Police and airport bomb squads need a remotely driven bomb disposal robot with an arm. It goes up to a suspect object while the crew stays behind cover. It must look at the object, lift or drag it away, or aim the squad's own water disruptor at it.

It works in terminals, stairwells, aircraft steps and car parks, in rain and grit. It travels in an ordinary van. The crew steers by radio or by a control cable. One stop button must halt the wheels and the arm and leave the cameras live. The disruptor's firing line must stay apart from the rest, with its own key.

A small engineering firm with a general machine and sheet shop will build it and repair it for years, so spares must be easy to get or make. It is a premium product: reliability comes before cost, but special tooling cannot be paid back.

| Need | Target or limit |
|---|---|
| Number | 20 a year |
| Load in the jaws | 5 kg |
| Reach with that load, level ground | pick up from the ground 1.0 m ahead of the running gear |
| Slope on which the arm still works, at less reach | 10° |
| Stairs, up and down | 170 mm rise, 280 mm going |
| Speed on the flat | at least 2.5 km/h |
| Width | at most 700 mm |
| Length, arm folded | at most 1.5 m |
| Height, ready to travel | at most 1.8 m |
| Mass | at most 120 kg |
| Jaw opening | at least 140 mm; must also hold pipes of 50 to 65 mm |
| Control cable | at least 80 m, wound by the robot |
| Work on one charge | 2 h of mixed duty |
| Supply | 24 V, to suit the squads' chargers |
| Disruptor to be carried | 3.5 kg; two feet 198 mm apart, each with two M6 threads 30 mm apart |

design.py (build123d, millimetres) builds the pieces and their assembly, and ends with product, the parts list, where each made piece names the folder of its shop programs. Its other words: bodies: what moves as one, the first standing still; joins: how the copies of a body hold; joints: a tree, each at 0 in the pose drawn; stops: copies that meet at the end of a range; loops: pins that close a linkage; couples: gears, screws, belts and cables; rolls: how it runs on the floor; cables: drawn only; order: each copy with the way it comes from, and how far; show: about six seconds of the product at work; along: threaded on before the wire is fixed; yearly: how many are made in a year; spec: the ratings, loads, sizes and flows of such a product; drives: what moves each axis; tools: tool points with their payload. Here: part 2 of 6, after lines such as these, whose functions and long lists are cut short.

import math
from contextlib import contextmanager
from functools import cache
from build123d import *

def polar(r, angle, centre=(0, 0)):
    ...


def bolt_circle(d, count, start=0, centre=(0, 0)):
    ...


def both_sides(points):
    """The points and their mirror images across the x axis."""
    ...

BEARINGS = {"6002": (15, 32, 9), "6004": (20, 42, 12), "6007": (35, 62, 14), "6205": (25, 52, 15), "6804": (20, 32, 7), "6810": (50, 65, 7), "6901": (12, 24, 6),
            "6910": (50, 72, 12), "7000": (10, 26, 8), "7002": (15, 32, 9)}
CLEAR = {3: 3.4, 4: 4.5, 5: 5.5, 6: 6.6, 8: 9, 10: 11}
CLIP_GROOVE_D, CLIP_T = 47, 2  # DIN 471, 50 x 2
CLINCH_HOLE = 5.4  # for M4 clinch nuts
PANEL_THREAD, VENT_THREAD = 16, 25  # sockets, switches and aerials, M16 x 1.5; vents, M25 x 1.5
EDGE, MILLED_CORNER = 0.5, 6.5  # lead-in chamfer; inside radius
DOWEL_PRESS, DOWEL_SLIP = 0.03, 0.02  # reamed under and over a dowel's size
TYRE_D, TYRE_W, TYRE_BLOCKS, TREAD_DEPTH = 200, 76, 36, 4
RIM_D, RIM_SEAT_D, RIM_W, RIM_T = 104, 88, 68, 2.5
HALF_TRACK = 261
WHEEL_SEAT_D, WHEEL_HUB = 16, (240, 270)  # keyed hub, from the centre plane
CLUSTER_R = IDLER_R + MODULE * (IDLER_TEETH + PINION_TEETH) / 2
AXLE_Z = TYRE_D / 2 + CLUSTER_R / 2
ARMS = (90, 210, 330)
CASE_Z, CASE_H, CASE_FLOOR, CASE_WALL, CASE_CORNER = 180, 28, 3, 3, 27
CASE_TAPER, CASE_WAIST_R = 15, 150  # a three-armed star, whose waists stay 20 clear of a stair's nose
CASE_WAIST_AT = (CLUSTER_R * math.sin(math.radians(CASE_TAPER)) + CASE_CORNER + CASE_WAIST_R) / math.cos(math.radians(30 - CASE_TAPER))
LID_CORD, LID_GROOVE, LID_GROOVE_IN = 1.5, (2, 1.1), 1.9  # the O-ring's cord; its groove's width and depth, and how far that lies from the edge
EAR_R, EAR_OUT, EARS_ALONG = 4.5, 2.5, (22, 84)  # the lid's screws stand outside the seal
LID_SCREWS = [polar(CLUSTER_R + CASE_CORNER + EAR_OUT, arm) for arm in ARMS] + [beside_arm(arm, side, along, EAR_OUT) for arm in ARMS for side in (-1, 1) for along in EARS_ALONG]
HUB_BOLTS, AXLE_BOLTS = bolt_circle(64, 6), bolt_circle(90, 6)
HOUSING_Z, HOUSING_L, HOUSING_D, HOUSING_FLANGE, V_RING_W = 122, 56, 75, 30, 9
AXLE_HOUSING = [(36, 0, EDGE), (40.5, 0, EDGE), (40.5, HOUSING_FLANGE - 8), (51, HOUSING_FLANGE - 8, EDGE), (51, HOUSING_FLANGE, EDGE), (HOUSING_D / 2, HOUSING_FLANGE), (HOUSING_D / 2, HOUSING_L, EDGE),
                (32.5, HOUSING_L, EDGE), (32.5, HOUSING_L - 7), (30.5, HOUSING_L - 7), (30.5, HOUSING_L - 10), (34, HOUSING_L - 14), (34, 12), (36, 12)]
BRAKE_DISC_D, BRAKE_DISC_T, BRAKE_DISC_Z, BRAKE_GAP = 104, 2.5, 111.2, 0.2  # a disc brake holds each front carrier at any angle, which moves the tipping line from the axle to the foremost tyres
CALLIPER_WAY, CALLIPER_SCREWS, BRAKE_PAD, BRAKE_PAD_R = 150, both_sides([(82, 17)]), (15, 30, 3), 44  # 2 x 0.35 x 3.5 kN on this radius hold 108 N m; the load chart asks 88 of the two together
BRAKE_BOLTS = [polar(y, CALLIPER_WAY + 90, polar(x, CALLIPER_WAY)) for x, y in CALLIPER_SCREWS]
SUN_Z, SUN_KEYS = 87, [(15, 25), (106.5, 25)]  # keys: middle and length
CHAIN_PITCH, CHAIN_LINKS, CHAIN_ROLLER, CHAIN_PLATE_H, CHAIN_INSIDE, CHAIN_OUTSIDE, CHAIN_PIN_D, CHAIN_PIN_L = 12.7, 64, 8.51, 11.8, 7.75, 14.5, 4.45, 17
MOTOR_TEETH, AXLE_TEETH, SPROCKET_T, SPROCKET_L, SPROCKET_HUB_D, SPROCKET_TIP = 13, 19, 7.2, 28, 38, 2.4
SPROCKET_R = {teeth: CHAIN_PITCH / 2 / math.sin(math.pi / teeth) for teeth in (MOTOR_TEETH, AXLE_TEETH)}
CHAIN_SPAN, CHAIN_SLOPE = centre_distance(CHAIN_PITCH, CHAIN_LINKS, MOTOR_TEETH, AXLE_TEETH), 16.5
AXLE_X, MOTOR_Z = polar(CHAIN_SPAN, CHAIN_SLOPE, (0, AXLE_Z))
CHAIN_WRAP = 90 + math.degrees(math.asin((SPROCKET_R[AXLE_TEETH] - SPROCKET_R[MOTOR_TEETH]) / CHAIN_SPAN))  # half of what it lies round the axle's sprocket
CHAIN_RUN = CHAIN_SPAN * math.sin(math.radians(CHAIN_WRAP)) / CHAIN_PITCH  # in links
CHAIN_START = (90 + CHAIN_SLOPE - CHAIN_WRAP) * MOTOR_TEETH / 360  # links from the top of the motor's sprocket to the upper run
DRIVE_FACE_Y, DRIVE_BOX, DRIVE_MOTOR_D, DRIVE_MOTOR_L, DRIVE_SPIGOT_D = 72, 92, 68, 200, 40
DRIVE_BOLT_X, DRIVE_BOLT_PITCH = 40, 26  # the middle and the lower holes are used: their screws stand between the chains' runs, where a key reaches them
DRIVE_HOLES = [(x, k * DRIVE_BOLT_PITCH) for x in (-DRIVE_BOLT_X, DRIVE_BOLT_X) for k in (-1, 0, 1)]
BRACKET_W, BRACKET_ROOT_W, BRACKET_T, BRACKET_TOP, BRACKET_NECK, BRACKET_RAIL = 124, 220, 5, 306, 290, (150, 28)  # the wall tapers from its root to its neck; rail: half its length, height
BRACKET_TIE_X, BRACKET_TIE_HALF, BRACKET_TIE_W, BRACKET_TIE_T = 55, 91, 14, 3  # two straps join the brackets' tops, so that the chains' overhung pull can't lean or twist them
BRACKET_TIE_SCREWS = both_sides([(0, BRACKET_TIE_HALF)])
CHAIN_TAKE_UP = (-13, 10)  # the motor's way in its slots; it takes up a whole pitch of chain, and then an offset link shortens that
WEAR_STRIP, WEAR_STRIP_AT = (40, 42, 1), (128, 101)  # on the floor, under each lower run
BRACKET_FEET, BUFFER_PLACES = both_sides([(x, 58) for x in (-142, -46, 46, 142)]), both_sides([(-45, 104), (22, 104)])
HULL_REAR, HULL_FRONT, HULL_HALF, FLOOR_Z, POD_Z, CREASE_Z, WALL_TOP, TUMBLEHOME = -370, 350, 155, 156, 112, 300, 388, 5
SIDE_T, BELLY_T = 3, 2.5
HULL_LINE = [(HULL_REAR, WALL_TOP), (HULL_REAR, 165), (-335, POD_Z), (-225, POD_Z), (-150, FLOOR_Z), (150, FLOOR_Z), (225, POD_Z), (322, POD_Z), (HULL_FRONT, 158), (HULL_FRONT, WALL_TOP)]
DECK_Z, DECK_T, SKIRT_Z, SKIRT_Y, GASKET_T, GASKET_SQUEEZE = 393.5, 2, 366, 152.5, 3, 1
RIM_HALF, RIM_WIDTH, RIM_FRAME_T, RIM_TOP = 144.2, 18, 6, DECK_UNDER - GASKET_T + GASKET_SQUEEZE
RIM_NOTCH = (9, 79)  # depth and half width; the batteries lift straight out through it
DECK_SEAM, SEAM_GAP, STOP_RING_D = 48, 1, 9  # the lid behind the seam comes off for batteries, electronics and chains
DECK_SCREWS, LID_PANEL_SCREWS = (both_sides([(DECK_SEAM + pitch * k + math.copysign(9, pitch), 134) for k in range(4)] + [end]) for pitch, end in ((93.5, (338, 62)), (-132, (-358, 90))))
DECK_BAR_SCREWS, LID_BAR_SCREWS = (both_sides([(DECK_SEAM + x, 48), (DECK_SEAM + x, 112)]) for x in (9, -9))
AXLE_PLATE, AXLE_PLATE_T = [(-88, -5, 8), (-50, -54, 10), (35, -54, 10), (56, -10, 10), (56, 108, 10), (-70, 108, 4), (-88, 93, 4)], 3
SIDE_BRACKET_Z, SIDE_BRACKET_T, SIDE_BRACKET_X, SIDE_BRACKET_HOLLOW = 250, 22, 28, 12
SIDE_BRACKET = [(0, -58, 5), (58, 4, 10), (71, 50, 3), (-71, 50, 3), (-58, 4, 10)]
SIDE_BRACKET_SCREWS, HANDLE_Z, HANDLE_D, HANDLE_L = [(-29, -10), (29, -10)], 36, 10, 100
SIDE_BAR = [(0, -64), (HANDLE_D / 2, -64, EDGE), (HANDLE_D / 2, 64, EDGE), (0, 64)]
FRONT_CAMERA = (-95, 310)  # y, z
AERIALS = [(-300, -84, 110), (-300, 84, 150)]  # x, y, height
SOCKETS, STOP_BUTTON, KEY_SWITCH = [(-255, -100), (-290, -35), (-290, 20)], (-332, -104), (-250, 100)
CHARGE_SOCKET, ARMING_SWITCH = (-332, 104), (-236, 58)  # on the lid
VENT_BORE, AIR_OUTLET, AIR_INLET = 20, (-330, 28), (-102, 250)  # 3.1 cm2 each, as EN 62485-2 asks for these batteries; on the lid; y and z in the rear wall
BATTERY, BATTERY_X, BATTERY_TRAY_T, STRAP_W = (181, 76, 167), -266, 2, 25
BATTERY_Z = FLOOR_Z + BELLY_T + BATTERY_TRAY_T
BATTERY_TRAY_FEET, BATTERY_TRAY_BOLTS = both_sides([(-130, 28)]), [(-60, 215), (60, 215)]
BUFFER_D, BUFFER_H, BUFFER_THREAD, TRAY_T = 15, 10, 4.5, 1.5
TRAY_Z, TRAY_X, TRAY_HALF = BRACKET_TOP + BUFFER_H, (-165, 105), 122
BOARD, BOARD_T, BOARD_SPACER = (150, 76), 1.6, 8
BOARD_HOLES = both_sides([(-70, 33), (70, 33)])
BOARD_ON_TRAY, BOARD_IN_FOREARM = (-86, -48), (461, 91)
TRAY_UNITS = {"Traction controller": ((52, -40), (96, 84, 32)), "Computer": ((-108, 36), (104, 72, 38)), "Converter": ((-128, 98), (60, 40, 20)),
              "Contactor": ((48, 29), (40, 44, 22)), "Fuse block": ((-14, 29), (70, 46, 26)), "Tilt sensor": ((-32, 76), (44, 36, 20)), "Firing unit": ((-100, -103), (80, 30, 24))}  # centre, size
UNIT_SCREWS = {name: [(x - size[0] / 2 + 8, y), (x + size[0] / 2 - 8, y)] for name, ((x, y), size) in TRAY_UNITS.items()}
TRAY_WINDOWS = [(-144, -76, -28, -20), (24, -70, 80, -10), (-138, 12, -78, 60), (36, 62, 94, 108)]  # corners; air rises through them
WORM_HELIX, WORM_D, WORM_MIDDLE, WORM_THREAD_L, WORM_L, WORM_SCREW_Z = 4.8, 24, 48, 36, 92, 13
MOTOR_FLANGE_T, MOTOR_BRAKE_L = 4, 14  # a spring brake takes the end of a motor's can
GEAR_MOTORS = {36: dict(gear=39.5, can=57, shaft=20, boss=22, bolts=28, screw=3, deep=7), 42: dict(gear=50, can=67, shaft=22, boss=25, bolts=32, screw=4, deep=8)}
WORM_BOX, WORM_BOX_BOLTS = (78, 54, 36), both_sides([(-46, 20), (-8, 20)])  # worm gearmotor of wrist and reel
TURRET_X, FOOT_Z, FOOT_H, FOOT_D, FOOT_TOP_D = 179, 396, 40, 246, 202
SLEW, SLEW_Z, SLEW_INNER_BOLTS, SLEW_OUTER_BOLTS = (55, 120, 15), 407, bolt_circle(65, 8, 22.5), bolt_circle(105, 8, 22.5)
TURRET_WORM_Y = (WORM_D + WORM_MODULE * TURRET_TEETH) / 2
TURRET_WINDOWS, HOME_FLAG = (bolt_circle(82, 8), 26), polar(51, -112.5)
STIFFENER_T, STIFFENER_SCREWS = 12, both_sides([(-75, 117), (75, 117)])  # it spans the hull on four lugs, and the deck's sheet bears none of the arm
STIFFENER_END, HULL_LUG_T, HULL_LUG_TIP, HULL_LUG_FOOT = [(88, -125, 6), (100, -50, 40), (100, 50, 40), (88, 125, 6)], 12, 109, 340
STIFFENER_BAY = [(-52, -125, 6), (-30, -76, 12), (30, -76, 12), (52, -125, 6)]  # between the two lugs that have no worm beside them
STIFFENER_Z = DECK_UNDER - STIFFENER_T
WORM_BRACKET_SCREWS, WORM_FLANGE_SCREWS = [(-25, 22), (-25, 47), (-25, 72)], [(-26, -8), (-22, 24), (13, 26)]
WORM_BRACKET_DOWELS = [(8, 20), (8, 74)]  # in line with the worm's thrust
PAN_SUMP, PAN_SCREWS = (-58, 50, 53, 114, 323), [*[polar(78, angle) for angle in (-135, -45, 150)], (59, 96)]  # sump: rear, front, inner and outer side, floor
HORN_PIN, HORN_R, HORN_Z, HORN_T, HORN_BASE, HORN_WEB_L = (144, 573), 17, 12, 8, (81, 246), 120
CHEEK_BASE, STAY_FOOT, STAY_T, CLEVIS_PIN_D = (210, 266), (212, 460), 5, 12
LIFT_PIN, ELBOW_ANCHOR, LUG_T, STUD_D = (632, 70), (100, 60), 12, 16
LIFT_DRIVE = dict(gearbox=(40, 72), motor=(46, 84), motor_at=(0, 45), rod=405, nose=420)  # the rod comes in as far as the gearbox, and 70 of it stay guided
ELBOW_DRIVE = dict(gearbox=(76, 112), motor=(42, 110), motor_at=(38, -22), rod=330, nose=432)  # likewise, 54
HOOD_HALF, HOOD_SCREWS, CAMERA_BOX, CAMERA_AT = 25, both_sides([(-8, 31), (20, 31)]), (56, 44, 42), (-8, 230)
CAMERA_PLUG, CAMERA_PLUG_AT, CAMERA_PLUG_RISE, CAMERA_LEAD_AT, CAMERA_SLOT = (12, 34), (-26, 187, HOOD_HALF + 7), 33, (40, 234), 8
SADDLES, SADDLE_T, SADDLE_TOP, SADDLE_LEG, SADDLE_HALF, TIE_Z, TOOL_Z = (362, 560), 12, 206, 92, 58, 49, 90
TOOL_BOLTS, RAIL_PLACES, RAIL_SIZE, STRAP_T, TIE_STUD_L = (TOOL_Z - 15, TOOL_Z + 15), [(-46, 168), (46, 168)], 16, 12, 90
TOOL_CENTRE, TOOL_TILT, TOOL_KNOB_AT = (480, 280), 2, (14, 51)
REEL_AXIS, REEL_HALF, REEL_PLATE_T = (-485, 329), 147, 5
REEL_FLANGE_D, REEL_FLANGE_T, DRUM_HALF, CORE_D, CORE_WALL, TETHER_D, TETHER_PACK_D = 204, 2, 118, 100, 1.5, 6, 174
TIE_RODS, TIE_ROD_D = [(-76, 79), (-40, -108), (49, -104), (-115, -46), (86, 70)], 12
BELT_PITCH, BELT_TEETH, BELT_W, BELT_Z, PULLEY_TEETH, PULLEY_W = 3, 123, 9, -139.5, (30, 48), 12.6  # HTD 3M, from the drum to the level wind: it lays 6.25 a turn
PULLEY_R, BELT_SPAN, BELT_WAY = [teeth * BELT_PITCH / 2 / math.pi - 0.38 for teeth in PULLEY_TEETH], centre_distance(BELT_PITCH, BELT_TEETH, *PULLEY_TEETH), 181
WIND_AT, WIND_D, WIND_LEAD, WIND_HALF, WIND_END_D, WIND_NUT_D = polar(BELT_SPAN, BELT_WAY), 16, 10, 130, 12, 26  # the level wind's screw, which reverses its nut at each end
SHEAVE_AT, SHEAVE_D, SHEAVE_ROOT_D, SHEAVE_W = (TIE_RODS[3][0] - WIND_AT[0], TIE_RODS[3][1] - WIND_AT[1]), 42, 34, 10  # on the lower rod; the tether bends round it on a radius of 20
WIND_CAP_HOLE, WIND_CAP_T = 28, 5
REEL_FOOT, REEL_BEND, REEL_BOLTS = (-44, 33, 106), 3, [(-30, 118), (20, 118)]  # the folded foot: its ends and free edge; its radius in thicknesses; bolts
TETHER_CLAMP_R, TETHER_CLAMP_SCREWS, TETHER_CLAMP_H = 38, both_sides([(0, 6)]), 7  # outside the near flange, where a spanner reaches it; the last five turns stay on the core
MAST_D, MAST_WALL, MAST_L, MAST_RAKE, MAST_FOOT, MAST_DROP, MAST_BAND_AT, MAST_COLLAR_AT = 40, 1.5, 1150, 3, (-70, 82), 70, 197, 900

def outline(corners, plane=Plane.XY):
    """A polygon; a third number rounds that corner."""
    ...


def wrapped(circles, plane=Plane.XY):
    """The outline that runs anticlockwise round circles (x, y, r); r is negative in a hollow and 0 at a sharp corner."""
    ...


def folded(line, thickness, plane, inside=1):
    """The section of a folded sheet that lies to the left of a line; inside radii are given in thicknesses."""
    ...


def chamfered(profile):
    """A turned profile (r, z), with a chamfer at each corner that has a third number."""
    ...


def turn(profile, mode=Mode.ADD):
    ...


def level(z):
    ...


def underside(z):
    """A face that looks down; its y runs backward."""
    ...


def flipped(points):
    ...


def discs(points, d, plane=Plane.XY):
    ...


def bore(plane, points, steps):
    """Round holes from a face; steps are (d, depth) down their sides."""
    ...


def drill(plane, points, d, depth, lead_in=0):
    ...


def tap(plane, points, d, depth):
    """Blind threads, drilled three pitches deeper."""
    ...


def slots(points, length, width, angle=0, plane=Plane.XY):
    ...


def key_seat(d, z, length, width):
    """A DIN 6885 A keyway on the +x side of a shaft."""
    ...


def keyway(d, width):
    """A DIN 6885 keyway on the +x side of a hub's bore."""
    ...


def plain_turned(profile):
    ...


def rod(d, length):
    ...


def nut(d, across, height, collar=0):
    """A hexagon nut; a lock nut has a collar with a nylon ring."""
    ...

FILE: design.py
def make_clinch_nut():
    return plain_turned([(2, -0.9), (CLINCH_HOLE / 2, -0.9), (CLINCH_HOLE / 2, 0), (3.95, 0), (3.95, 2), (2, 2)])


@cache
def grommet(hole, inside, wall):
    """The wall lies under z = 0."""
    r, lip = hole / 2, 2
    return plain_turned([(inside / 2, -wall - lip, EDGE), (r + 3, -wall - lip, 0.8), (r + 3, -wall), (r, -wall), (r, 0), (r + 3, 0), (r + 3, lip, 0.8), (inside / 2, lip, EDGE)])


@cache
def sleeve(inside, outside, length):
    return plain_turned([(inside / 2, 0), (outside / 2, 0), (outside / 2, length), (inside / 2, length)])


def shim_ring(inside, outside, thickness):
    """DIN 988."""
    return sleeve(inside + 0.1, outside - 0.1, thickness)


@cache
def dowel(d, length):
    return plain_turned([(0, 0), (d / 2, 0, 0.1 * d), (d / 2, length, 0.1 * d), (0, length)])


@cache
def bearing_ring(number, inner):
    """One ring of a sealed ball bearing; balls and seals are drawn with the outer ring, the track as a ridge."""
    d, outside, width = BEARINGS[number]
    split, lip, middle, track = d / 2 + 0.16 * (outside - d), outside / 2 - 0.14 * (outside - d), width / 2, 0.6
    if inner:
        return plain_turned([(d / 2, 0, 0.3), (split, 0), (split, middle - track), (split + track, middle), (split, middle + track), (split, width), (d / 2, width, 0.3)])
    split += 0.03
    return plain_turned([(split, 0.4), (lip, 0.4), (lip, 0), (outside / 2, 0, 0.3), (outside / 2, width, 0.3), (lip, width), (lip, width - 0.4), (split, width - 0.4),
                         (split, middle + track), (split + track, middle), (split, middle - track)])


@cache
def parallel_key(width, length):
    """DIN 6885 A, lying along z with its underside on x = 0."""
    with BuildPart() as key:
        extrude(slots([(0, 0)], length, width, 90, Plane.YZ), width)
    return key.part


def make_circlip():
    """DIN 471, 50 x 2."""
    groove, lug = CLIP_GROOVE_D / 2, 6.9
    with BuildPart() as clip:
        with BuildSketch():
            with Locations((1, 0)):
                Circle(groove + 4.1)
            with Locations((-groove - 2, 0)):
                Rectangle(10, 16.3)
                Rectangle(12, 6.3, mode=Mode.SUBTRACT)
            Circle(groove + lug, mode=Mode.INTERSECT)
            Circle(groove, mode=Mode.SUBTRACT)
            with Locations(*both_sides([(-27.3, 5.65)])):
                Circle(1.25, mode=Mode.SUBTRACT)
        extrude(amount=CLIP_T)
    return clip.part


def make_shaft_seal():
    """DIN 3760 A, 20 x 35 x 7."""
    return plain_turned([(10, 1), (11.5, 0.5), (12, 5), (15.5, 5), (15.5, 0), (17.5, 0, EDGE), (17.5, 7), (11, 7), (10, 3)])


def make_v_ring():
    """V-75A, stretched over the housing; its lip runs on the back of the carrier."""
    r = HOUSING_D / 2 - 0.8
    return plain_turned([(r, 0), (r + 4, 0), (r + 5, 5), (r + 2.2, 5.6), (r + 6, V_RING_W - 0.6), (r + 6, V_RING_W), (r + 5, V_RING_W), (r, 6)])


def make_lid_seal():
    """An O-ring as it lies in the lid's groove."""
    way = carrier_star(LID_GROOVE_IN, level(LID_GROOVE[1] - LID_CORD / 2)).face().outer_wire()
    with BuildPart() as ring:
        sweep(discs([(0, 0)], LID_CORD, Plane(way @ 0, z_dir=way % 0)), way)
    return ring.part


def make_carrier_brake():
    """Electric parking calliper about the disc's axis: x runs outward from it, and the disc's inner face lies on z = 0. Motor and screw work the pad through a lever."""
    wall, (depth, width, thickness), jaw = HULL_HALF - SIDE_T - BRAKE_DISC_Z, BRAKE_PAD, BRAKE_DISC_T + BRAKE_GAP
    with BuildPart() as calliper:
        section = [(34, -BRAKE_GAP), (34, -6, 2), (66, -10, 3), (72, 8), (88, 14, 3), (88, wall), (54, wall), (54, wall - 10), (43, wall - 14), (43, 8.5), (34, 8.5), (34, jaw + 1), (54, jaw + 1), (54, -BRAKE_GAP)]
        extrude(outline(section, Plane.XZ), width / 2 + 3, both=True)
        extrude(slots([(CALLIPER_SCREWS[0][0], 0)], 52, 20, 90, level(wall)), -14)
        extrude(discs([(0, wall - 15)], 25, Plane.YZ.offset(80)), 42)  # its gearmotor
        with Locations((BRAKE_PAD_R, 0, jaw + thickness / 2)):
            Box(depth + 0.1, width + 0.1, thickness, mode=Mode.SUBTRACT)
        drill(level(wall), CALLIPER_SCREWS, 8, 13)
    return calliper.part


def make_brake_pad():
    with BuildPart() as pad:
        with Locations((BRAKE_PAD_R, 0, BRAKE_DISC_T + BRAKE_GAP + BRAKE_PAD[2] / 2)):
            Box(*BRAKE_PAD)
    return pad.part


def make_wear_strip():
    with BuildPart() as strip:
        Box(*WEAR_STRIP, align=(Align.CENTER, Align.CENTER, Align.MIN))
    return strip.part


@cache
def gear_motor(d, side_socket=False):
    """Planetary gearmotor with spring brake and encoder; its face lies on z = 0, and its socket at the end or on the side."""
    size = GEAR_MOTORS[d]
    end = -size["gear"] - size["can"]
    with BuildPart() as motor:
        turn([(0, end - 11), (0.45 * d, end - 11), (0.45 * d, end), (d / 2 - 0.1, end, 1), (d / 2 - 0.1, -size["gear"]), (d / 2, -size["gear"]), (d / 2, 0, 0.4), (size["boss"] / 2, 0),
              (size["boss"] / 2, 2.5), (4.03, 2.5), (4.03, -size["deep"]), (0, -size["deep"])])
        seam = end + MOTOR_BRAKE_L
        turn([(d / 2 - 1, seam), (d / 2, seam), (d / 2, seam + 1), (d / 2 - 1, seam + 1)], Mode.SUBTRACT)
        with Locations((-d / 2 - 1, 0, end + MOTOR_BRAKE_L / 2) if side_socket else (0, 0, end - 12)):
            Box(*((7, 13, 8) if side_socket else (15, 5, 4)))  # eight-way socket
        drill(Plane.XY, bolt_circle(size["bolts"], 4, 45), size["screw"], size["deep"])
    return motor.part


@cache
def gear_motor_shaft(d):
    size = GEAR_MOTORS[d]
    with BuildPart() as shaft:
        turn([(0, -size["deep"]), (3.99, -size["deep"]), (3.99, size["shaft"], 0.4), (0, size["shaft"])])
        with Locations((7, 0, size["shaft"] - 7)):
            Box(8, 8, 16, mode=Mode.SUBTRACT)  # flat for the set screw
    return shaft.part


def make_worm_gear_motor(brake=0):
    """Worm gearmotor with encoder; the output face lies on z = 0, the motor at -x. A brake takes the end of its can."""
    length, width, height = WORM_BOX
    with BuildPart() as motor:
        extrude(outline([(24 - length, -width / 2, 4), (24, -width / 2, 22), (24, width / 2, 22), (24 - length, width / 2, 4)]), -height)
        extrude(discs([(0, -height / 2)], height - 0.5, Plane.YZ.offset(24 - length)), -92)
        if brake:
            with BuildSketch(Plane.YZ.offset(24 - length - 92 + brake)):  # the seam between motor and brake
                with Locations((0, -height / 2)):
                    Circle(height / 2)
                    Circle(height / 2 - 1.2, mode=Mode.SUBTRACT)
            extrude(amount=1, mode=Mode.SUBTRACT)
        bore(Plane.XY, [(0, 0)], [(12.06, 0), (12.06, 12), (20.06, 12), (20.06, 20)])
        for face in (Plane.XY, underside(-height)):
            drill(face, WORM_BOX_BOLTS, 5, 10)
    return motor.part


@cache
def worm_motor_shaft(length):
    with BuildPart() as shaft:
        turn([(0, -20), (10, -20), (10, -12), (5.99, -12), (5.99, length, EDGE), (0, length)])
        with Locations((5.5, 0, length / 2 + 0.5)):
            Box(4, 4, length - 3)  # its key
    return shaft.part


def make_drive_motor():
    """Right-angle gearmotor with brake and encoder; the output face lies on z = 0, the motor at +x."""
    with BuildPart() as motor:
        with BuildSketch():
            RectangleRounded(DRIVE_BOX, DRIVE_BOX, 10)
        extrude(amount=-DRIVE_MOTOR_D - 2)
        with Locations(Location((DRIVE_BOX / 2, 0, -DRIVE_MOTOR_D / 2 - 1), (0, 90, 0))):
            add(plain_turned([(0, 0), (DRIVE_MOTOR_D / 2, 0), (DRIVE_MOTOR_D / 2, DRIVE_MOTOR_L - 45, 2), (30, DRIVE_MOTOR_L - 45), (30, DRIVE_MOTOR_L, 3), (0, DRIVE_MOTOR_L)]))
        extrude(discs([(0, 0)], DRIVE_SPIGOT_D), 3)
        drill(level(3), [(0, 0)], 20.06, 43)
        drill(Plane.XY, DRIVE_HOLES, 6, 14)
    return motor.part


def make_drive_shaft():
    with BuildPart() as shaft:
        end = SUN_Z + SPROCKET_L - DRIVE_FACE_Y
        turn([(0, -40), (9.99, -40), (9.99, end, EDGE), (0, end)])
        key_seat(20, SUN_Z + SUN_KEYS[0][0] - DRIVE_FACE_Y, SUN_KEYS[0][1], 6)
    return shaft.part


@cache
def sprocket(teeth, rows):
    """08B-1, bore 20 with keyway and set screw; rows are the heights of its toothed rims."""
    with BuildPart() as wheel:
        extrude(discs([(0, 0)], SPROCKET_HUB_D), SPROCKET_L)
        for z in rows:
            with BuildSketch(level(z - SPROCKET_T / 2)):
                Circle(SPROCKET_R[teeth] + SPROCKET_TIP)
                with PolarLocations(SPROCKET_R[teeth], teeth):
                    Circle(CHAIN_ROLLER / 2 + 0.06, mode=Mode.SUBTRACT)
                    Polygon((-1.6, -4), (4, -7), (4, 7), (-1.6, 4), align=None, mode=Mode.SUBTRACT)
            extrude(amount=SPROCKET_T)
        Hole(10)
        keyway(20, 6)
        drill(Plane.YZ.offset(SPROCKET_HUB_D / 2), [(0, SPROCKET_L / 2)], 6, 8)
    return wheel.part


def chain_pin(k):
    """Counted from the top of the motor's sprocket, which stands at the origin."""
    small, large, along = SPROCKET_R[MOTOR_TEETH], SPROCKET_R[AXLE_TEETH], k - CHAIN_START
    half = CHAIN_RUN + CHAIN_WRAP * AXLE_TEETH / 360
    along, side = (along, 1) if along <= half else (2 * half - along, -1)
    if along < 0:
        x, y = polar(small, CHAIN_WRAP - along * 360 / MOTOR_TEETH)
    elif along < CHAIN_RUN:
        x, y = polar(along * CHAIN_PITCH, CHAIN_WRAP - 90, polar(small, CHAIN_WRAP))
    else:
        x, y = polar(large, CHAIN_WRAP - (along - CHAIN_RUN) * 360 / AXLE_TEETH, (CHAIN_SPAN, 0))
    return x, side * y


def round_both(span, first, second):
    return wrapped([(0, 0, first), (span, 0, second)])


def make_chain():
    """08B-1 roller chain; each side's plates are drawn as one band."""
    pins = [chain_pin(k) for k in range(CHAIN_LINKS)]
    with BuildPart() as chain:
        extrude(discs(pins, CHAIN_ROLLER), CHAIN_INSIDE / 2, both=True)
        with BuildSketch(level(CHAIN_INSIDE / 2), level(-CHAIN_OUTSIDE / 2)):
            for edge, mode in ((CHAIN_PLATE_H / 2, Mode.ADD), (-CHAIN_PLATE_H / 2, Mode.SUBTRACT)):
                add(round_both(CHAIN_SPAN, SPROCKET_R[MOTOR_TEETH] + edge, SPROCKET_R[AXLE_TEETH] + edge), mode=mode)
        extrude(amount=(CHAIN_OUTSIDE - CHAIN_INSIDE) / 2)
        extrude(discs(pins, CHAIN_PIN_D), CHAIN_PIN_L / 2, both=True)
    return chain.part


def make_tyre():
    r, half, bead = TYRE_D / 2, TYRE_W / 2, RIM_W / 2 - RIM_T
    with BuildPart() as tyre:
        wall = [(RIM_SEAT_D / 2, bead), (RIM_D / 2 + 1, bead), (RIM_D / 2 + 3, half - 3), (72, half, 40), (r - 2, half - 3, 12)]
        revolve(outline([*flipped_corners(wall), (r + 0.25, 0, 200), *wall[::-1]], Plane.XZ), Axis.Z)
        air = [(RIM_SEAT_D / 2, bead - 7), (72, half - 6, 20), (r - 9, half - 9, 8)]
        revolve(outline([*flipped_corners(air), *air[::-1]], Plane.XZ), Axis.Z, mode=Mode.SUBTRACT)
        with BuildPart(mode=Mode.PRIVATE) as groove:  # one zigzag cross groove
            zigzag = [(3 * (-1) ** k, -half + k * TYRE_W / 6) for k in range(7)]
            extrude(outline([(y - 2.2, z) for y, z in zigzag] + [(y + 2.2, z) for y, z in zigzag[::-1]], Plane.YZ.offset(r - 14)), 16)
            crown = [(r - 15, half + 1), (r - 13, half + 1), (r - TREAD_DEPTH - 2, half - 8), (r - TREAD_DEPTH, 10)]
            extrude(outline([*flipped_corners(crown), *crown[::-1]], Plane.XZ), 10, both=True, mode=Mode.SUBTRACT)
        with PolarLocations(0, TYRE_BLOCKS, 180 / TYRE_BLOCKS):
            add(groove.part, mode=Mode.SUBTRACT)
        for z in (-13, 11):
            turn([(r - 3, z), (r + 1, z), (r + 1, z + 2), (r - 3, z + 2)], Mode.SUBTRACT)
    return tyre.part


def flipped_corners(corners):
    return [(x, -y, *radius) for x, y, *radius in corners]


def make_rim():
    """Two dished halves bolted to a keyed hub."""
    seat, half, (inner, outer) = RIM_SEAT_D / 2, RIM_W / 2, (z - HALF_TRACK for z in WHEEL_HUB)
    dish = [(RIM_D / 2, half - RIM_T), (RIM_D / 2, half, 1), (seat - RIM_T, half, 2), (seat - RIM_T - 1, RIM_T, 4), (17, RIM_T)]
    with BuildPart() as rim:
        turn([(seat, RIM_T - half), (seat, half - RIM_T), *dish, (17, outer), (WHEEL_SEAT_D / 2, outer), (WHEEL_SEAT_D / 2, inner), (14, inner), (14, -RIM_T), *flipped_corners(dish[-2::-1])])
        with BuildSketch(level(RIM_T)):
            with PolarLocations(28, 4, 45):
                RegularPolygon(5, 6)
        extrude(amount=4)
        keyway(WHEEL_SEAT_D, 5)
    return rim.part


def make_valve():
    return plain_turned([(0, 0), (6, 0), (6, 5), (4.5, 9), (4.5, 22, 1), (0, 22)])


def make_battery():
    with BuildPart() as battery:
        Box(*BATTERY, align=(Align.CENTER, Align.CENTER, Align.MIN))
        fillet(battery.edges().filter_by(Axis.X), 3)
        extrude(discs([(BATTERY[0] / 2 - 16, y) for y in (-25, 25)], 12, level(BATTERY[2])), 6)  # terminals
        handle = [(-34, BATTERY[2] - 1), (-26, BATTERY[2] + 14), (26, BATTERY[2] + 14), (34, BATTERY[2] - 1)]
        extrude(folded(handle, 2, Plane.YZ.offset(-5)), 20)  # carrying strap
    return battery.part


def make_battery_strap():
    with BuildPart() as strap:
        with BuildSketch(Plane.XZ):
            with Locations((0, (BATTERY[2] - BATTERY_TRAY_T) / 2)):
                RectangleRounded(BATTERY[0] + 3, BATTERY[2] + BATTERY_TRAY_T + 3, 1.5)
                Rectangle(BATTERY[0], BATTERY[2] + BATTERY_TRAY_T, mode=Mode.SUBTRACT)
        extrude(amount=STRAP_W / 2, both=True)
        with Locations((-30, 0, BATTERY[2] + 4.5)):
            Box(36, STRAP_W + 6, 6)  # cam buckle
    return strap.part


def make_buffer():
    with BuildPart() as buffer:
        turn(rod(BUFFER_D, BUFFER_H))
        drill(level(BUFFER_H), [(0, 0)], 4, BUFFER_THREAD)
        drill(underside(0), [(0, 0)], 4, BUFFER_THREAD)
    return buffer.part


def make_board_spacer():
    return nut(3, 5.5, BOARD_SPACER)


@cache
def tray_unit(name):
    """A boxed electrical unit with two threads underneath and a row of terminals on top."""
    (x, y), (length, width, height) = TRAY_UNITS[name]
    with BuildPart() as unit:
        Box(length, width, height - 6, align=(Align.CENTER, Align.CENTER, Align.MIN))
        fillet(unit.edges().filter_by(Axis.Z), 3)
        with Locations((0, 0, height - 3)):
            Box(length - 12, 12, 6)
        drill(underside(0), [(sx - x, 0) for sx, _ in UNIT_SCREWS[name]], 4, 8)
    return unit.part


def panel_part(head, neck=14):
    """A part for a 16 mm panel hole: its head's profile stands on z = 0."""
    return plain_turned([(0, -neck), (PANEL_THREAD / 2, -neck, EDGE), (PANEL_THREAD / 2, 0), *head, (0, head[-1][1])])


def make_aerial(height):
    return panel_part([(10, 0), (10, 10, 1), (6, 12), (6, 28), (3.5, 34), (3.5, height - 6), (4.5, height - 6), (4.5, height, 1)])


def make_deck_socket():
    """M16 circular socket with its plug."""
    return panel_part([(10, 0), (10, 5), (7.5, 5), (7.5, 16), (8.5, 16), (8.5, 30), (6, 34), (4.5, 48)])


def make_angled_socket():
    """Circular socket with an angled plug, whose lead leaves toward +x."""
    with BuildPart() as socket:
        add(panel_part([(10, 0), (10, 4), (9, 4), (9, 25, 2)]))
        extrude(discs([(0, 17)], 13, Plane.YZ), 24)
    return socket.part


def make_line_plug():
    d, length = CAMERA_PLUG
    return plain_turned([(0, -length / 2), (d / 2, -length / 2, 2), (d / 2, length / 2, 2), (0, length / 2)])


def cable_clip(d, reach, screw_d):
    """A P-clip; its screw stands at the origin, and the lead runs along x."""
    middle = (-reach, d / 2 + 1)
    with BuildPart() as clip:
        extrude(discs([middle], d + 2, Plane.YZ), 5, both=True)
        extrude(outline([(-5, -reach), (5, -reach), (5, screw_d + 1, 2), (-5, screw_d + 1, 2)]), 1.6)
        drill(Plane.YZ.offset(5), [middle], d, 10)
        drill(level(1.6), [(0, 0)], CLEAR[screw_d], 1.6)
    return clip.part


def make_wing_nut():
    """DIN 315 M6."""
    with BuildPart() as piece:
        turn([(0, 0), (6, 0), (4.8, 7.8), (0, 7.8)])
        for side in (-1, 1):
            extrude(outline([(side * x, z) for x, z in ((4, 2.8), (5.5, 2.8), (15, 10), (15, 13.8), (10.2, 15.6), (4, 7.8))], Plane.XZ), 1.2, both=True)
        Hole(3)
    return piece.part


def make_tie_stud():
    return plain_turned([(0, -TIE_STUD_L), (3, -TIE_STUD_L, 0.6), (3, 0), (0, 0)])


def make_stop_button():
    return panel_part([(11, 0), (11, 10), (8, 10), (8, 14), (15, 14), (15, 20), (12, 24), (6, 26)], 34)


def make_charge_socket():
    """With its screw cap."""
    return panel_part([(11, 0), (11, 4), (9.5, 4), (9.5, 12, 1)])


def make_vent():
    """Air goes in under the rim of its hood."""
    r = VENT_THREAD / 2
    with BuildPart() as vent:
        turn([(VENT_BORE / 2, -10), (r, -10, EDGE), (r, 0), (16, 0), (16, 3), (r, 3), (r, 13), (17, 13), (17, 7), (18.5, 7), (18.5, 15, 1.5), (0, 15), (0, 13), (VENT_BORE / 2, 13)])
        with PolarLocations(r, 4):
            with Locations((0, 0, 9)):
                Box(10, 11, 7.5, mode=Mode.SUBTRACT)
    return vent.part


def make_key_switch():
    with BuildPart() as switch:
        add(panel_part([(12, 0), (12, 8, 1)], 34))
        with Locations((0, 0, 12)):
            Box(26, 6, 10)
    return switch.part


def make_front_camera():
    return panel_part([(15, 0), (15, 30, 1), (11, 30), (11, 27)])


def make_home_switch():
    with BuildPart() as switch:
        with Locations((8, 0, -5)):
            Box(32, 12, 10)
        bore(underside(-10), [(18, 0)], [(8, 0), (8, 3), (CLEAR[4], 3), (CLEAR[4], 10)])
    return switch.part


@cache
def slew_ring(inner):
    """Bolted crossed roller bearing; the rollers are drawn as a ridge on the inner ring."""
    d, outside, width = SLEW
    p, h, c = 42.5, 4.2, width / 2
    with BuildPart() as ring:
        if inner:
            turn([(d / 2, 0, EDGE), (p - 0.25, 0), (p - 0.25, c - h), (p, c - h), (p + h, c), (p, c + h), (p - 0.25, c + h), (p - 0.25, width), (d / 2, width, EDGE)])
            drill(level(width), SLEW_INNER_BOLTS, 5, width)
        else:
            turn([(p + 0.25, 0), (outside / 2, 0, EDGE), (outside / 2, width, EDGE), (p + 0.25, width), (p + 0.25, c + h), (p + 0.25 + h, c), (p + 0.25, c - h)])
            bore(underside(0), SLEW_OUTER_BOLTS, [(9.5, 0), (9.5, 5.4), (CLEAR[5], 5.4), (CLEAR[5], width)])
    return ring.part


def eye(x, radius, half, pin):
    """An actuator's eye on a pin along z."""
    extrude(discs([(x, 0)], 2 * radius), half, both=True)
    drill(level(half), [(x, 0)], pin + 0.05, 2 * half)


def along_x(profile):
    revolve(outline([(x, r) for r, x in chamfered(profile)]), Axis.X)


def side_drive(size, tube_r, rod_d):
    """An actuator's gearbox, the motor with its brake beside the tube, and the rod's bore."""
    (start, end), (d, length), at = size["gearbox"], size["motor"], size["motor_at"]
    extrude(wrapped([(0, 0, tube_r), (*at, d / 2 + 1)], Plane.YZ.offset(start)), end - start)
    extrude(discs([at], d, Plane.YZ.offset(end)), length)
    drill(Plane.YZ.offset(size["nose"]), [(0, 0)], rod_d + 0.1, size["nose"] - end - 2)


def make_lift_actuator():
    """Screw actuator: eye, gearbox, motor, square guide tube and nose."""
    with BuildPart() as body:
        along_x([(0, 8), (10, 8), (10, 44), (21, 44), (21, 160), (0, 160)])
        with BuildSketch(Plane.YZ.offset(156)):
            RectangleRounded(42, 46, 5)
        extrude(amount=190)
        along_x([(0, 340), (17, 340), (17, 362, 3), (13, 362), (13, LIFT_DRIVE["nose"], 1), (0, LIFT_DRIVE["nose"])])
        extrude(discs([(215, 0), (235, 0), (168, 0)], 7, level(23)), 1.5)  # screws of the end switches
        extrude(discs([(346, 0)], 24), 24.5)  # cap of the potentiometer
        side_drive(LIFT_DRIVE, 22, 20)
        eye(0, 14, HORN_Z - 0.2, CLEVIS_PIN_D)
    return body.part


def make_lift_rod():
    with BuildPart() as ram:
        along_x([(0, 8), (10, 8), (10, LIFT_DRIVE["rod"]), (0, LIFT_DRIVE["rod"])])
        eye(0, 14, HORN_Z - 0.2, CLEVIS_PIN_D)
    return ram.part


def make_elbow_actuator():
    with BuildPart() as body:
        along_x([(0, 9), (8, 9), (8, 60), (19, 80), (19, 410), (13, 424), (13, ELBOW_DRIVE["nose"]), (0, ELBOW_DRIVE["nose"])])
        side_drive(ELBOW_DRIVE, 20, 16)
        eye(0, 15, 10, STUD_D)
    return body.part


def make_elbow_rod():
    with BuildPart() as ram:
        along_x([(0, 9), (8, 9), (8, ELBOW_DRIVE["rod"]), (0, ELBOW_DRIVE["rod"])])
        eye(0, 15, 10, STUD_D)
    return ram.part


def make_arm_camera():
    with BuildPart() as camera:
        Box(*CAMERA_BOX, align=(Align.MIN, Align.CENTER, Align.CENTER))
        along_x([(0, CAMERA_BOX[0]), (16, CAMERA_BOX[0]), (16, CAMERA_BOX[0] + 5), (13, CAMERA_BOX[0] + 5), (0, CAMERA_BOX[0] + 3)])
        drill(underside(-CAMERA_BOX[2] / 2), [(14, 0), (42, 0)], 4, 8)
    return camera.part


def make_mast_camera():
    """Pan and tilt dome with a socket for a 40 mm pole."""
    with BuildPart() as dome:
        revolve(outline([(MAST_D / 2 + 0.1, -30), (27, -30), (27, 0), (46, 12), (46, 50), (42, 50), (42, 112, 41), (0, 112), (0, 12), (12, 12), (12, 0), (MAST_D / 2 + 0.1, 0)], Plane.XZ), Axis.Z)
        drill(Plane.YZ.offset(27), [(0, -15)], 6, 8)
    return dome.part

def make_disruptor():
    """The closed envelope of the bought tool, along x, with its two feet."""
    with BuildPart() as tool:
        along_x([(0, -392), (13, -392, 6), (17, -345), (22, -345), (22, -332), (27, -332, 3), (27, -296), (49, -288, 8), (51, -245), (48, -242), (48, -182), (50, -180), (50, -168), (48, -166),
                 (48, -100), (50, -98), (50, -66), (45, -64), (45, 110), (47, 112), (47, 160), (45, 162), (45, 176), (47, 178), (47, 204), (45, 206), (45, 222), (48, 224), (48, 276, 12),
                 (24, 284), (24, 338, 3), (0, 338)])
        with BuildSketch(Plane.YZ.offset(-60)):
            RegularPolygon(51, 8, major_radius=False, rotation=22.5)
            with Locations((6, 0)):
                Rectangle(14, 122)
        extrude(amount=155)
        extrude(discs([(-45 + 31 * k, z) for k in range(5) for z in (-56, 56)], 7, Plane.XZ.offset(-13)), -4)
        extrude(discs([(-5, 0)], 40, Plane.XZ), 96)  # elevation post
        with Locations((72, 58, 0)):
            Box(46, 22, 30)  # front sight
        level_feet = Plane((0, 0, 0), polar(1, -TOOL_TILT) + (0,), polar(1, -90 - TOOL_TILT) + (0,))
        for x in SADDLES:
            with BuildSketch(level_feet.offset(TOOL_CENTRE[1] - SADDLE_TOP)):
                with Locations((x - TOOL_CENTRE[0], 0)):
                    RectangleRounded(30, 50, 4)
            extrude(amount=-45)
            drill(level_feet.offset(TOOL_CENTRE[1] - SADDLE_TOP), [(x - TOOL_CENTRE[0], z - TOOL_Z) for z in TOOL_BOLTS], 6, 14)
    return tool.part


def make_disruptor_knob():
    with BuildPart() as knob:
        turn([(0, 0), (14, 0), (14, 24), (22, 26), (22, 84, 2), (12, 84), (12, 78), (0, 78)])
        extrude(discs(bolt_circle(50, 6), 12, level(28)), 60, mode=Mode.SUBTRACT)
    return knob.part


def make_sight_shoe():
    with BuildPart() as shoe:
        extrude(outline([(-180, 50), (-98, 50), (-98, 62), (-146, 72), (-180, 58)]), 10, both=True)
        extrude(discs([(-146, 0)], 12, Plane.XZ.offset(-60)), -22)
    return shoe.part


def make_sight():
    with BuildPart() as sight:
        extrude(outline([(-98, 50), (-68, 50), (-68, 78, 4), (-122, 76), (-122, 67), (-98, 62)]), 13, both=True)
    return sight.part


def make_clamping_lever():
    with BuildPart() as lever:
        turn([(0, -20), (3, -20, EDGE), (3, 0), (7, 0), (7, 18, 2), (0, 18)])
        extrude(wrapped([(0, 0, 6), (62, 0, 4.5)], level(8)), 8)
    return lever.part


def make_locking_knob():
    with BuildPart() as knob:
        turn([(0, -22), (3, -22, EDGE), (3, 0), (7, 0), (7, 8), (13, 11), (13, 20, 2), (0, 20)])
        extrude(discs(bolt_circle(30, 5), 10, level(8)), 14, mode=Mode.SUBTRACT)
    return knob.part


def make_wrist_plug():
    return plain_turned([(0, -4), (PANEL_THREAD / 2, -4), (PANEL_THREAD / 2, 0), (12, 0), (12, 18, 2), (8, 20), (6, 30), (0, 30)])


def make_slip_ring():
    """Twelve-way capsule; its flange stands on z = 0."""
    return plain_turned([(0, -24), (2.5, -24), (2.5, -20), (6.22, -20), (6.22, 0), (9, 0), (9, 2), (0, 2)])


def make_tube_plug():
    """Ribbed insert for a 40 x 1.5 tube; its head lies under z = 0."""
    grip = MAST_D / 2 - MAST_WALL + 0.02
    return plain_turned([(0, -3), (MAST_D / 2 - 0.2, -3, 1), (MAST_D / 2 - 0.2, 0), (grip, 0), (grip, 12, 1), (grip - 2.5, 12), (grip - 2.5, 0), (0, 0)])


def make_wind_screw():
    """Self-reversing, with a key for its pulley; the crossed groove isn't drawn."""
    r, end = WIND_END_D / 2 - 0.01, REEL_HALF + REEL_PLATE_T + WIND_CAP_T - 1
    with BuildPart() as shaft:
        turn([(0, -end), (r, -end, EDGE), (r, -WIND_HALF), (WIND_D / 2, -WIND_HALF), (WIND_D / 2, WIND_HALF), (r, WIND_HALF), (r, end, EDGE), (0, end)])
        with Locations((5.5, 0, BELT_Z + 1)):
            Box(4, 4, PULLEY_W)
    return shaft.part


def make_sheave():
    """With a plain bearing, which turns and slides on its rod."""
    with BuildPart() as sheave:
        turn([(TIE_ROD_D / 2 + 0.05, 0, EDGE), (SHEAVE_D / 2, 0, EDGE), (SHEAVE_D / 2, SHEAVE_W, EDGE), (TIE_ROD_D / 2 + 0.05, SHEAVE_W, EDGE)])
        revolve(slots([(SHEAVE_ROOT_D / 2 + 10, SHEAVE_W / 2)], 20, TETHER_D + 1, 0, Plane.XZ), Axis.Z, mode=Mode.SUBTRACT)
    return sheave.part


@cache
def pulley(k):
    """HTD 3M, flanged, bore 12 with keyway; the larger has a boss on each side."""
    r, half = PULLEY_R[k], PULLEY_W / 2
    with BuildPart() as wheel:
        with BuildSketch():
            Circle(r)
            with PolarLocations(r - 0.3, PULLEY_TEETH[k]):
                Circle(0.95, mode=Mode.SUBTRACT)
        extrude(amount=half - 1.2, both=True)
        for z in (-half, half - 1.2):
            extrude(discs([(0, 0)], 2 * r + 4, level(z)), 1.2)
        if k:
            extrude(discs([(0, 0)], 24), -WIND_HALF - BELT_Z)
            extrude(discs([(0, 0)], 16), -REEL_HALF - BELT_Z)
        Hole(WIND_END_D / 2)
        keyway(WIND_END_D, 4)
    return wheel.part


def make_belt():
    """Its teeth aren't drawn."""
    with BuildPart() as belt:
        with BuildSketch():
            add(round_both(BELT_SPAN, *[r + 1.2 for r in PULLEY_R]))
            add(round_both(BELT_SPAN, *PULLEY_R), mode=Mode.SUBTRACT)
        extrude(amount=BELT_W / 2, both=True)
    return belt.part


def make_tether_clamp():
    """A saddle that squeezes the cable by a sixth; the cable runs along x."""
    with BuildPart() as clamp:
        extrude(slots([(0, 0)], 21, 9, 90), TETHER_CLAMP_H)
        extrude(slots([(0, 0)], 2 * (TETHER_D - 1), TETHER_D, 90, Plane.YZ), 5, both=True, mode=Mode.SUBTRACT)
        drill(level(TETHER_CLAMP_H), TETHER_CLAMP_SCREWS, CLEAR[4], TETHER_CLAMP_H)
    return clamp.part


def make_tether():
    """100 m of 6 mm cable as it lies on the drum."""
    turns = round(2 * DRUM_HALF / TETHER_D / 2)
    step = 2 * DRUM_HALF / turns
    with BuildPart() as pack:
        with BuildSketch(Plane.XZ):
            with BuildLine():
                r = TETHER_PACK_D / 2
                for k in range(turns):
                    ThreePointArc((r - 3, k * step - DRUM_HALF), (r, (k + 0.5) * step - DRUM_HALF), (r - 3, (k + 1) * step - DRUM_HALF))
                Polyline((r - 3, DRUM_HALF), (CORE_D / 2, DRUM_HALF), (CORE_D / 2, -DRUM_HALF), (r - 3, -DRUM_HALF))
            make_face()
        revolve(axis=Axis.Z)
    return pack.part


# ---------------------------------------------------------------- hull

def wall_top(y):
    """Where a face of the side wall, y from the middle at the crease, reaches the top."""
    return y - (WALL_TOP - CREASE_Z) * math.tan(math.radians(TUMBLEHOME)), WALL_TOP


def make_left_side():
    with BuildPart() as side:
        extrude(folded([(HULL_HALF, POD_Z), (HULL_HALF, CREASE_Z), wall_top(HULL_HALF)], SIDE_T, Plane.YZ), -HULL_REAR, both=True)
        extrude(outline([HULL_LINE[0], *[(*corner, 4) for corner in HULL_LINE[1:-1]], HULL_LINE[-1]], Plane.XZ), 200, both=True, mode=Mode.INTERSECT)
        face = Plane.XZ.offset(SIDE_T - HULL_HALF)
        for x in (-AXLE_X, AXLE_X):
            drill(face, [(x, AXLE_Z)], HOUSING_D + 0.3, SIDE_T)
            drill(face, [(x + dx, AXLE_Z + dz) for dx, dz in AXLE_BOLTS], CLEAR[6], SIDE_T)
        drill(face, [(AXLE_X + x, AXLE_Z + z) for x, z in BRAKE_BOLTS], CLEAR[8], SIDE_T)
        drill(face, [(SIDE_BRACKET_X + x, SIDE_BRACKET_Z + z) for x, z in SIDE_BRACKET_SCREWS], CLEAR[6], SIDE_T)
    return side.part


def make_right_side():
    with BuildPart() as side:
        add(mirror(make_left_side(), Plane.XZ, mode=Mode.PRIVATE))
    return side.part


def make_belly():
    half = HULL_HALF - SIDE_T
    with BuildPart() as belly:
        extrude(folded(HULL_LINE, BELLY_T, Plane.XZ), half, both=True)
        edge = [(half, 0), (half, CREASE_Z - 0.5), wall_top(half - 0.05)]
        extrude(outline(edge + [(-y, z) for y, z in edge[::-1]], Plane.YZ), 400, both=True, mode=Mode.INTERSECT)
        drill(level(FLOOR_Z + BELLY_T), BRACKET_FEET + BATTERY_TRAY_FEET, CLEAR[5], BELLY_T)
        rear = Plane.YZ.offset(HULL_REAR + BELLY_T)
        drill(rear, BATTERY_TRAY_BOLTS + [(side * y, REEL_AXIS[1] + z) for z, y in REEL_BOLTS for side in (-1, 1)], CLEAR[5], BELLY_T)
        drill(rear, [AIR_INLET], VENT_THREAD + 0.3, BELLY_T)
        drill(Plane.YZ.offset(HULL_FRONT), [FRONT_CAMERA], PANEL_THREAD + 0.3, BELLY_T)
    return belly.part


def oblong(rear, front, half, corner):
    return outline([(x, y, corner) for x, y in ((rear, -half), (front, -half), (front, half), (rear, half))])


def rim_ring(thickness, *seam):
    """A band round the hull's mouth, with a rung under the seam if one is given."""
    rear, front = HULL_REAR + BELLY_T, HULL_FRONT - BELLY_T
    with BuildPart() as ring:
        extrude(oblong(rear, front, RIM_HALF, 2), thickness)
        for start, end in zip((rear, *seam), (*seam, front)):
            extrude(oblong(start + RIM_WIDTH, end - RIM_WIDTH, RIM_HALF - RIM_WIDTH, 10), thickness, mode=Mode.SUBTRACT)
        extrude(oblong(rear + RIM_WIDTH - RIM_NOTCH[0], rear + 2 * RIM_WIDTH, RIM_NOTCH[1], 3), thickness, mode=Mode.SUBTRACT)
    return ring.part


def make_rim_frame():
    with BuildPart() as rim:
        add(rim_ring(RIM_FRAME_T))
        drill(level(RIM_FRAME_T), DECK_SCREWS + LID_PANEL_SCREWS, 5, RIM_FRAME_T)
    return rim.part


def make_seam_bar():
    with BuildPart() as bar:
        extrude(oblong(DECK_SEAM - RIM_WIDTH, DECK_SEAM + RIM_WIDTH, RIM_HALF - RIM_WIDTH - 0.5, 2), RIM_FRAME_T)
        drill(level(RIM_FRAME_T), DECK_BAR_SCREWS + LID_BAR_SCREWS, 5, RIM_FRAME_T)
    return bar.part


def make_deck_gasket():
    with BuildPart() as gasket:
        add(rim_ring(GASKET_T, DECK_SEAM))
        drill(level(GASKET_T), DECK_SCREWS + LID_PANEL_SCREWS + DECK_BAR_SCREWS + LID_BAR_SCREWS, STOP_RING_D + 0.4, GASKET_T)
    return gasket.part


def on_turret(points):
    return [(TURRET_X + x, y) for x, y in points]


def top_sheet(wall):
    """From the seam to an end wall, with three skirts."""
    way, drop = 1 if wall > DECK_SEAM else -1, SKIRT_Z - DECK_Z
    seam, edge = DECK_SEAM + way * SEAM_GAP / 2, wall + way * (DECK_T + 1)
    with BuildPart() as sheet:
        extrude(folded([(edge, drop), (edge, 0), (seam, 0)][::way], DECK_T, Plane.XZ), SKIRT_Y - 2 * DECK_T - 1, both=True)
        extrude(folded([(SKIRT_Y, drop), (SKIRT_Y, 0), (-SKIRT_Y, 0), (-SKIRT_Y, drop)], DECK_T, Plane.YZ.offset(seam)), edge - way * (2 * DECK_T + 1) - seam)
    return sheet.part


def make_deck():
    with BuildPart() as deck:
        add(top_sheet(HULL_FRONT))
        drill(Plane.XY, DECK_SCREWS + DECK_BAR_SCREWS + on_turret(SLEW_INNER_BOLTS), CLEAR[5], DECK_T)
        drill(Plane.XY, on_turret(STIFFENER_SCREWS), CLEAR[6], DECK_T)
        drill(Plane.XY, [(TURRET_X, 0)], SLEW[0] + 0.4, DECK_T)
    return deck.part


def make_hull_lid():
    with BuildPart() as lid:
        add(top_sheet(HULL_REAR))
        drill(Plane.XY, LID_PANEL_SCREWS + LID_BAR_SCREWS, CLEAR[5], DECK_T)
        drill(Plane.XY, [a[:2] for a in AERIALS] + SOCKETS + [STOP_BUTTON, KEY_SWITCH, ARMING_SWITCH, CHARGE_SOCKET], PANEL_THREAD + 0.3, DECK_T)
        drill(Plane.XY, [AIR_OUTLET], VENT_THREAD + 0.3, DECK_T)
    return lid.part


def over_worm(points):
    """From the base of the worm's bracket to the stiffener."""
    return [(z - WORM_MIDDLE, TURRET_WORM_Y - x) for x, z in points]


def make_stiffener():
    with BuildPart() as plate:
        extrude(outline(STIFFENER_END + [(-x, -y, r) for x, y, r in STIFFENER_END] + STIFFENER_BAY), STIFFENER_T)
        top = level(STIFFENER_T)
        drill(top, [(0, 0)], SLEW[0], STIFFENER_T, EDGE)
        drill(top, SLEW_INNER_BOLTS, CLEAR[5], STIFFENER_T)
        drill(top, STIFFENER_SCREWS, CLEAR[6], STIFFENER_T)
        drill(top, over_worm(WORM_BRACKET_SCREWS), 6, STIFFENER_T)
        drill(top, over_worm(WORM_BRACKET_DOWELS), 6 - DOWEL_PRESS, STIFFENER_T)
        drill(top, [(HOME_FLAG[0] + 18, HOME_FLAG[1])] + PAN_SCREWS, 4, STIFFENER_T)
    return plate.part


def make_hull_lug():
    """A gusset under the rim, drawn as it stands on the left wall: x runs outward, y upward."""
    def wall(z):
        return HULL_HALF - SIDE_T / math.cos(math.radians(TUMBLEHOME)) - (z - CREASE_Z) * math.tan(math.radians(TUMBLEHOME)), z

    step_, under = RIM_HALF - RIM_WIDTH + 1, RIM_TOP - RIM_FRAME_T
    with BuildPart() as lug:
        extrude(outline([(HULL_LUG_TIP, STIFFENER_Z), (HULL_LUG_TIP, STIFFENER_Z - 14, 2), (step_, STIFFENER_Z - 14), wall(HULL_LUG_FOOT), wall(under), (step_, under), (step_, STIFFENER_Z)]), HULL_LUG_T)
        drill(Plane.ZX.offset(STIFFENER_Z), [(HULL_LUG_T / 2, STIFFENER_SCREWS[-1][1])], 6, 14)
    return lug.part


def make_axle_plate():
    with BuildPart() as plate:
        extrude(outline(AXLE_PLATE), AXLE_PLATE_T)
        drill(level(AXLE_PLATE_T), [(0, 0)], HOUSING_D + 0.3, AXLE_PLATE_T)
        drill(level(AXLE_PLATE_T), AXLE_BOLTS, CLEAR[6], AXLE_PLATE_T)
        drill(level(AXLE_PLATE_T), BRAKE_BOLTS, CLEAR[8], AXLE_PLATE_T)
    return plate.part


def make_axle_housing():
    with BuildPart() as housing:
        turn(AXLE_HOUSING)
        drill(level(HOUSING_FLANGE), AXLE_BOLTS, 6, 8)
    return housing.part


def make_side_bracket():
    top = level(SIDE_BRACKET_T)
    with BuildPart() as bracket:
        extrude(outline(SIDE_BRACKET), SIDE_BRACKET_T)
        extrude(outline([(-HANDLE_L / 2, 12, 5), (HANDLE_L / 2, 12, 5), (HANDLE_L / 2, 70), (-HANDLE_L / 2, 70)], top), 2 - SIDE_BRACKET_T, mode=Mode.SUBTRACT)  # room for a lashing strap behind the bar
        extrude(outline([(0, -48, 5), (51, 6, 4), (-51, 6, 4)], top), -8, mode=Mode.SUBTRACT)  # leaves the V rib
        extrude(outline([(*corner, MILLED_CORNER) for corner in ((0, -48), (22, -25), (22, 8), (-22, 8), (-22, -25))]), SIDE_BRACKET_HOLLOW, mode=Mode.SUBTRACT)
        tap(underside(0), flipped(SIDE_BRACKET_SCREWS), 6, 8.5)
        drill(Plane.YZ.offset(80), [(HANDLE_Z, SIDE_BRACKET_T - 8)], HANDLE_D + 0.1, 160)
    return bracket.part


def make_side_bar():
    return plain_turned(SIDE_BAR)


def make_motor_bracket():
    """Its long foot takes the chains' pull to the folds of the floor; drilled for either side."""
    floor, face, (rail, high), (down, up) = FLOOR_Z + BELLY_T, DRIVE_FACE_Y + BRACKET_T, BRACKET_RAIL, CHAIN_TAKE_UP
    wall, middle = Plane.XZ.offset(-DRIVE_FACE_Y), MOTOR_Z + (down + up) / 2
    with BuildPart() as bracket:
        extrude(folded([(50, floor), (face, floor), (face, BRACKET_TOP - BRACKET_T), (113, BRACKET_TOP - BRACKET_T)], BRACKET_T, Plane.YZ, 1.5), rail, both=True)
        for end in (-1, 1):
            corners = [(BRACKET_W / 2, BRACKET_TOP + 1), (BRACKET_W / 2, BRACKET_NECK, 8), (BRACKET_ROOT_W / 2, floor + high, 8), (rail + 1, floor + high), (rail + 1, BRACKET_TOP + 1)]
            extrude(outline([(end * x, *rest) for x, *rest in corners], wall), -50, mode=Mode.SUBTRACT)
        extrude(slots([(0, middle)], DRIVE_SPIGOT_D + 0.3 + up - down, DRIVE_SPIGOT_D + 0.3, 90, wall), -BRACKET_T, mode=Mode.SUBTRACT)  # the spigot takes the chains' pull; the motor rises to tighten them
        for x in (-DRIVE_BOLT_X, DRIVE_BOLT_X):
            extrude(slots([(x, middle - DRIVE_BOLT_PITCH / 2)], CLEAR[6] + DRIVE_BOLT_PITCH + up - down, CLEAR[6], 90, wall), -BRACKET_T, mode=Mode.SUBTRACT)
        drill(level(floor + BRACKET_T), [p for p in BRACKET_FEET if p[1] > 0], 5, BRACKET_T)
        drill(level(BRACKET_TOP), [(x if y > 0 else -x, abs(y)) for x, y in BUFFER_PLACES], CLEAR[4], BRACKET_T)
        drill(level(BRACKET_TOP), [(end * BRACKET_TIE_X, BRACKET_TIE_HALF) for end in (-1, 1)], 5, BRACKET_T)
    return bracket.part


def make_bracket_tie():
    with BuildPart() as tie:
        extrude(slots([(0, 0)], 2 * BRACKET_TIE_HALF + BRACKET_TIE_W, BRACKET_TIE_W, 90), BRACKET_TIE_T)
        drill(level(BRACKET_TIE_T), BRACKET_TIE_SCREWS, CLEAR[5], BRACKET_TIE_T)
    return tie.part


def make_battery_tray():
    t, rear, half = BATTERY_TRAY_T, HULL_REAR + BELLY_T, BATTERY[1] + 0.3 + BATTERY_TRAY_T
    low = BATTERY_Z - t
    with BuildPart() as tray:
        extrude(folded([(rear, 228), (rear, 172), (rear + 9, low), (-118, low)], t, Plane.XZ), half - 2 * t - 0.5, both=True)
        extrude(folded([(-half, low + 24), (-half, low), (half, low), (half, low + 24)], t, Plane.YZ.offset(-240)), 70, both=True)
        for side in (-1, 1):  # the tongue passes between the motor brackets
            extrude(outline([(-152, side * 44, 5), (-110, side * 44), (-110, side * half), (-152, side * half)], level(low)), t, mode=Mode.SUBTRACT)
        drill(level(BATTERY_Z), BATTERY_TRAY_FEET, CLEAR[5], t)
        drill(Plane.YZ.offset(rear + t), BATTERY_TRAY_BOLTS, CLEAR[5], t)
        extrude(slots(both_sides([(BATTERY_X + BATTERY[0] / 2 + 0.75, BATTERY[1] / 2)]), STRAP_W + 6, 2.2, 90, level(low)), t, mode=Mode.SUBTRACT)
        slope = math.degrees(math.atan2(172 - low, -9))
        edge = polar(6, slope, (rear + 9, low))
        for side in (-1, 1):  # the straps' rear windows reach across the bend
            window = [(rear + 14, low - 1), (rear + 14, low + 6), polar(4, slope - 90, edge), polar(4, slope + 90, edge), (rear, low - 1)]
            extrude(outline(window, Plane.XZ.offset(side * BATTERY[1] / 2)), STRAP_W / 2 + 3, both=True, mode=Mode.SUBTRACT)
    return tray.part


def make_electronics_tray():
    with BuildPart() as tray:
        extrude(folded([(-TRAY_HALF, 14), (-TRAY_HALF, 0), (TRAY_HALF, 0), (TRAY_HALF, 14)], TRAY_T, Plane.YZ.offset(TRAY_X[0])), TRAY_X[1] - TRAY_X[0])
        drill(level(TRAY_T), BUFFER_PLACES + sum(UNIT_SCREWS.values(), []), CLEAR[4], TRAY_T)
        drill(level(TRAY_T), [(BOARD_ON_TRAY[0] + x, BOARD_ON_TRAY[1] + y) for x, y in BOARD_HOLES], CLEAR[3], TRAY_T)
        for rear, right, front, left in TRAY_WINDOWS:
            extrude(outline([(rear, right, 6), (front, right, 6), (front, left, 6), (rear, left, 6)]), TRAY_T, mode=Mode.SUBTRACT)
    return tray.part


def make_joint_board():
    with BuildPart() as board:
        with BuildSketch():
            Rectangle(*BOARD)
        extrude(amount=BOARD_T)
        drill(level(BOARD_T), BOARD_HOLES, 3.2, BOARD_T)
    return board.part


# ---------------------------------------------------------------- wheel clusters

def on_arms(r):
    return [polar(r, arm) for arm in ARMS]


def carrier_star(inset, plane=Plane.XY):
    return wrapped([circle for arm in ARMS for circle in ((*polar(CLUSTER_R, arm), CASE_CORNER - inset), (*polar(CASE_WAIST_AT, arm + 60), -CASE_WAIST_R - inset))], plane)


def carrier_outline():
    with BuildSketch() as sketch:
        add(carrier_star(0))
        with Locations(*LID_SCREWS):
            Circle(EAR_R)
        for way in (1, -1):  # out and back, which blends the ears into the wall
            offset(amount=way * MILLED_CORNER)
    return sketch.sketch
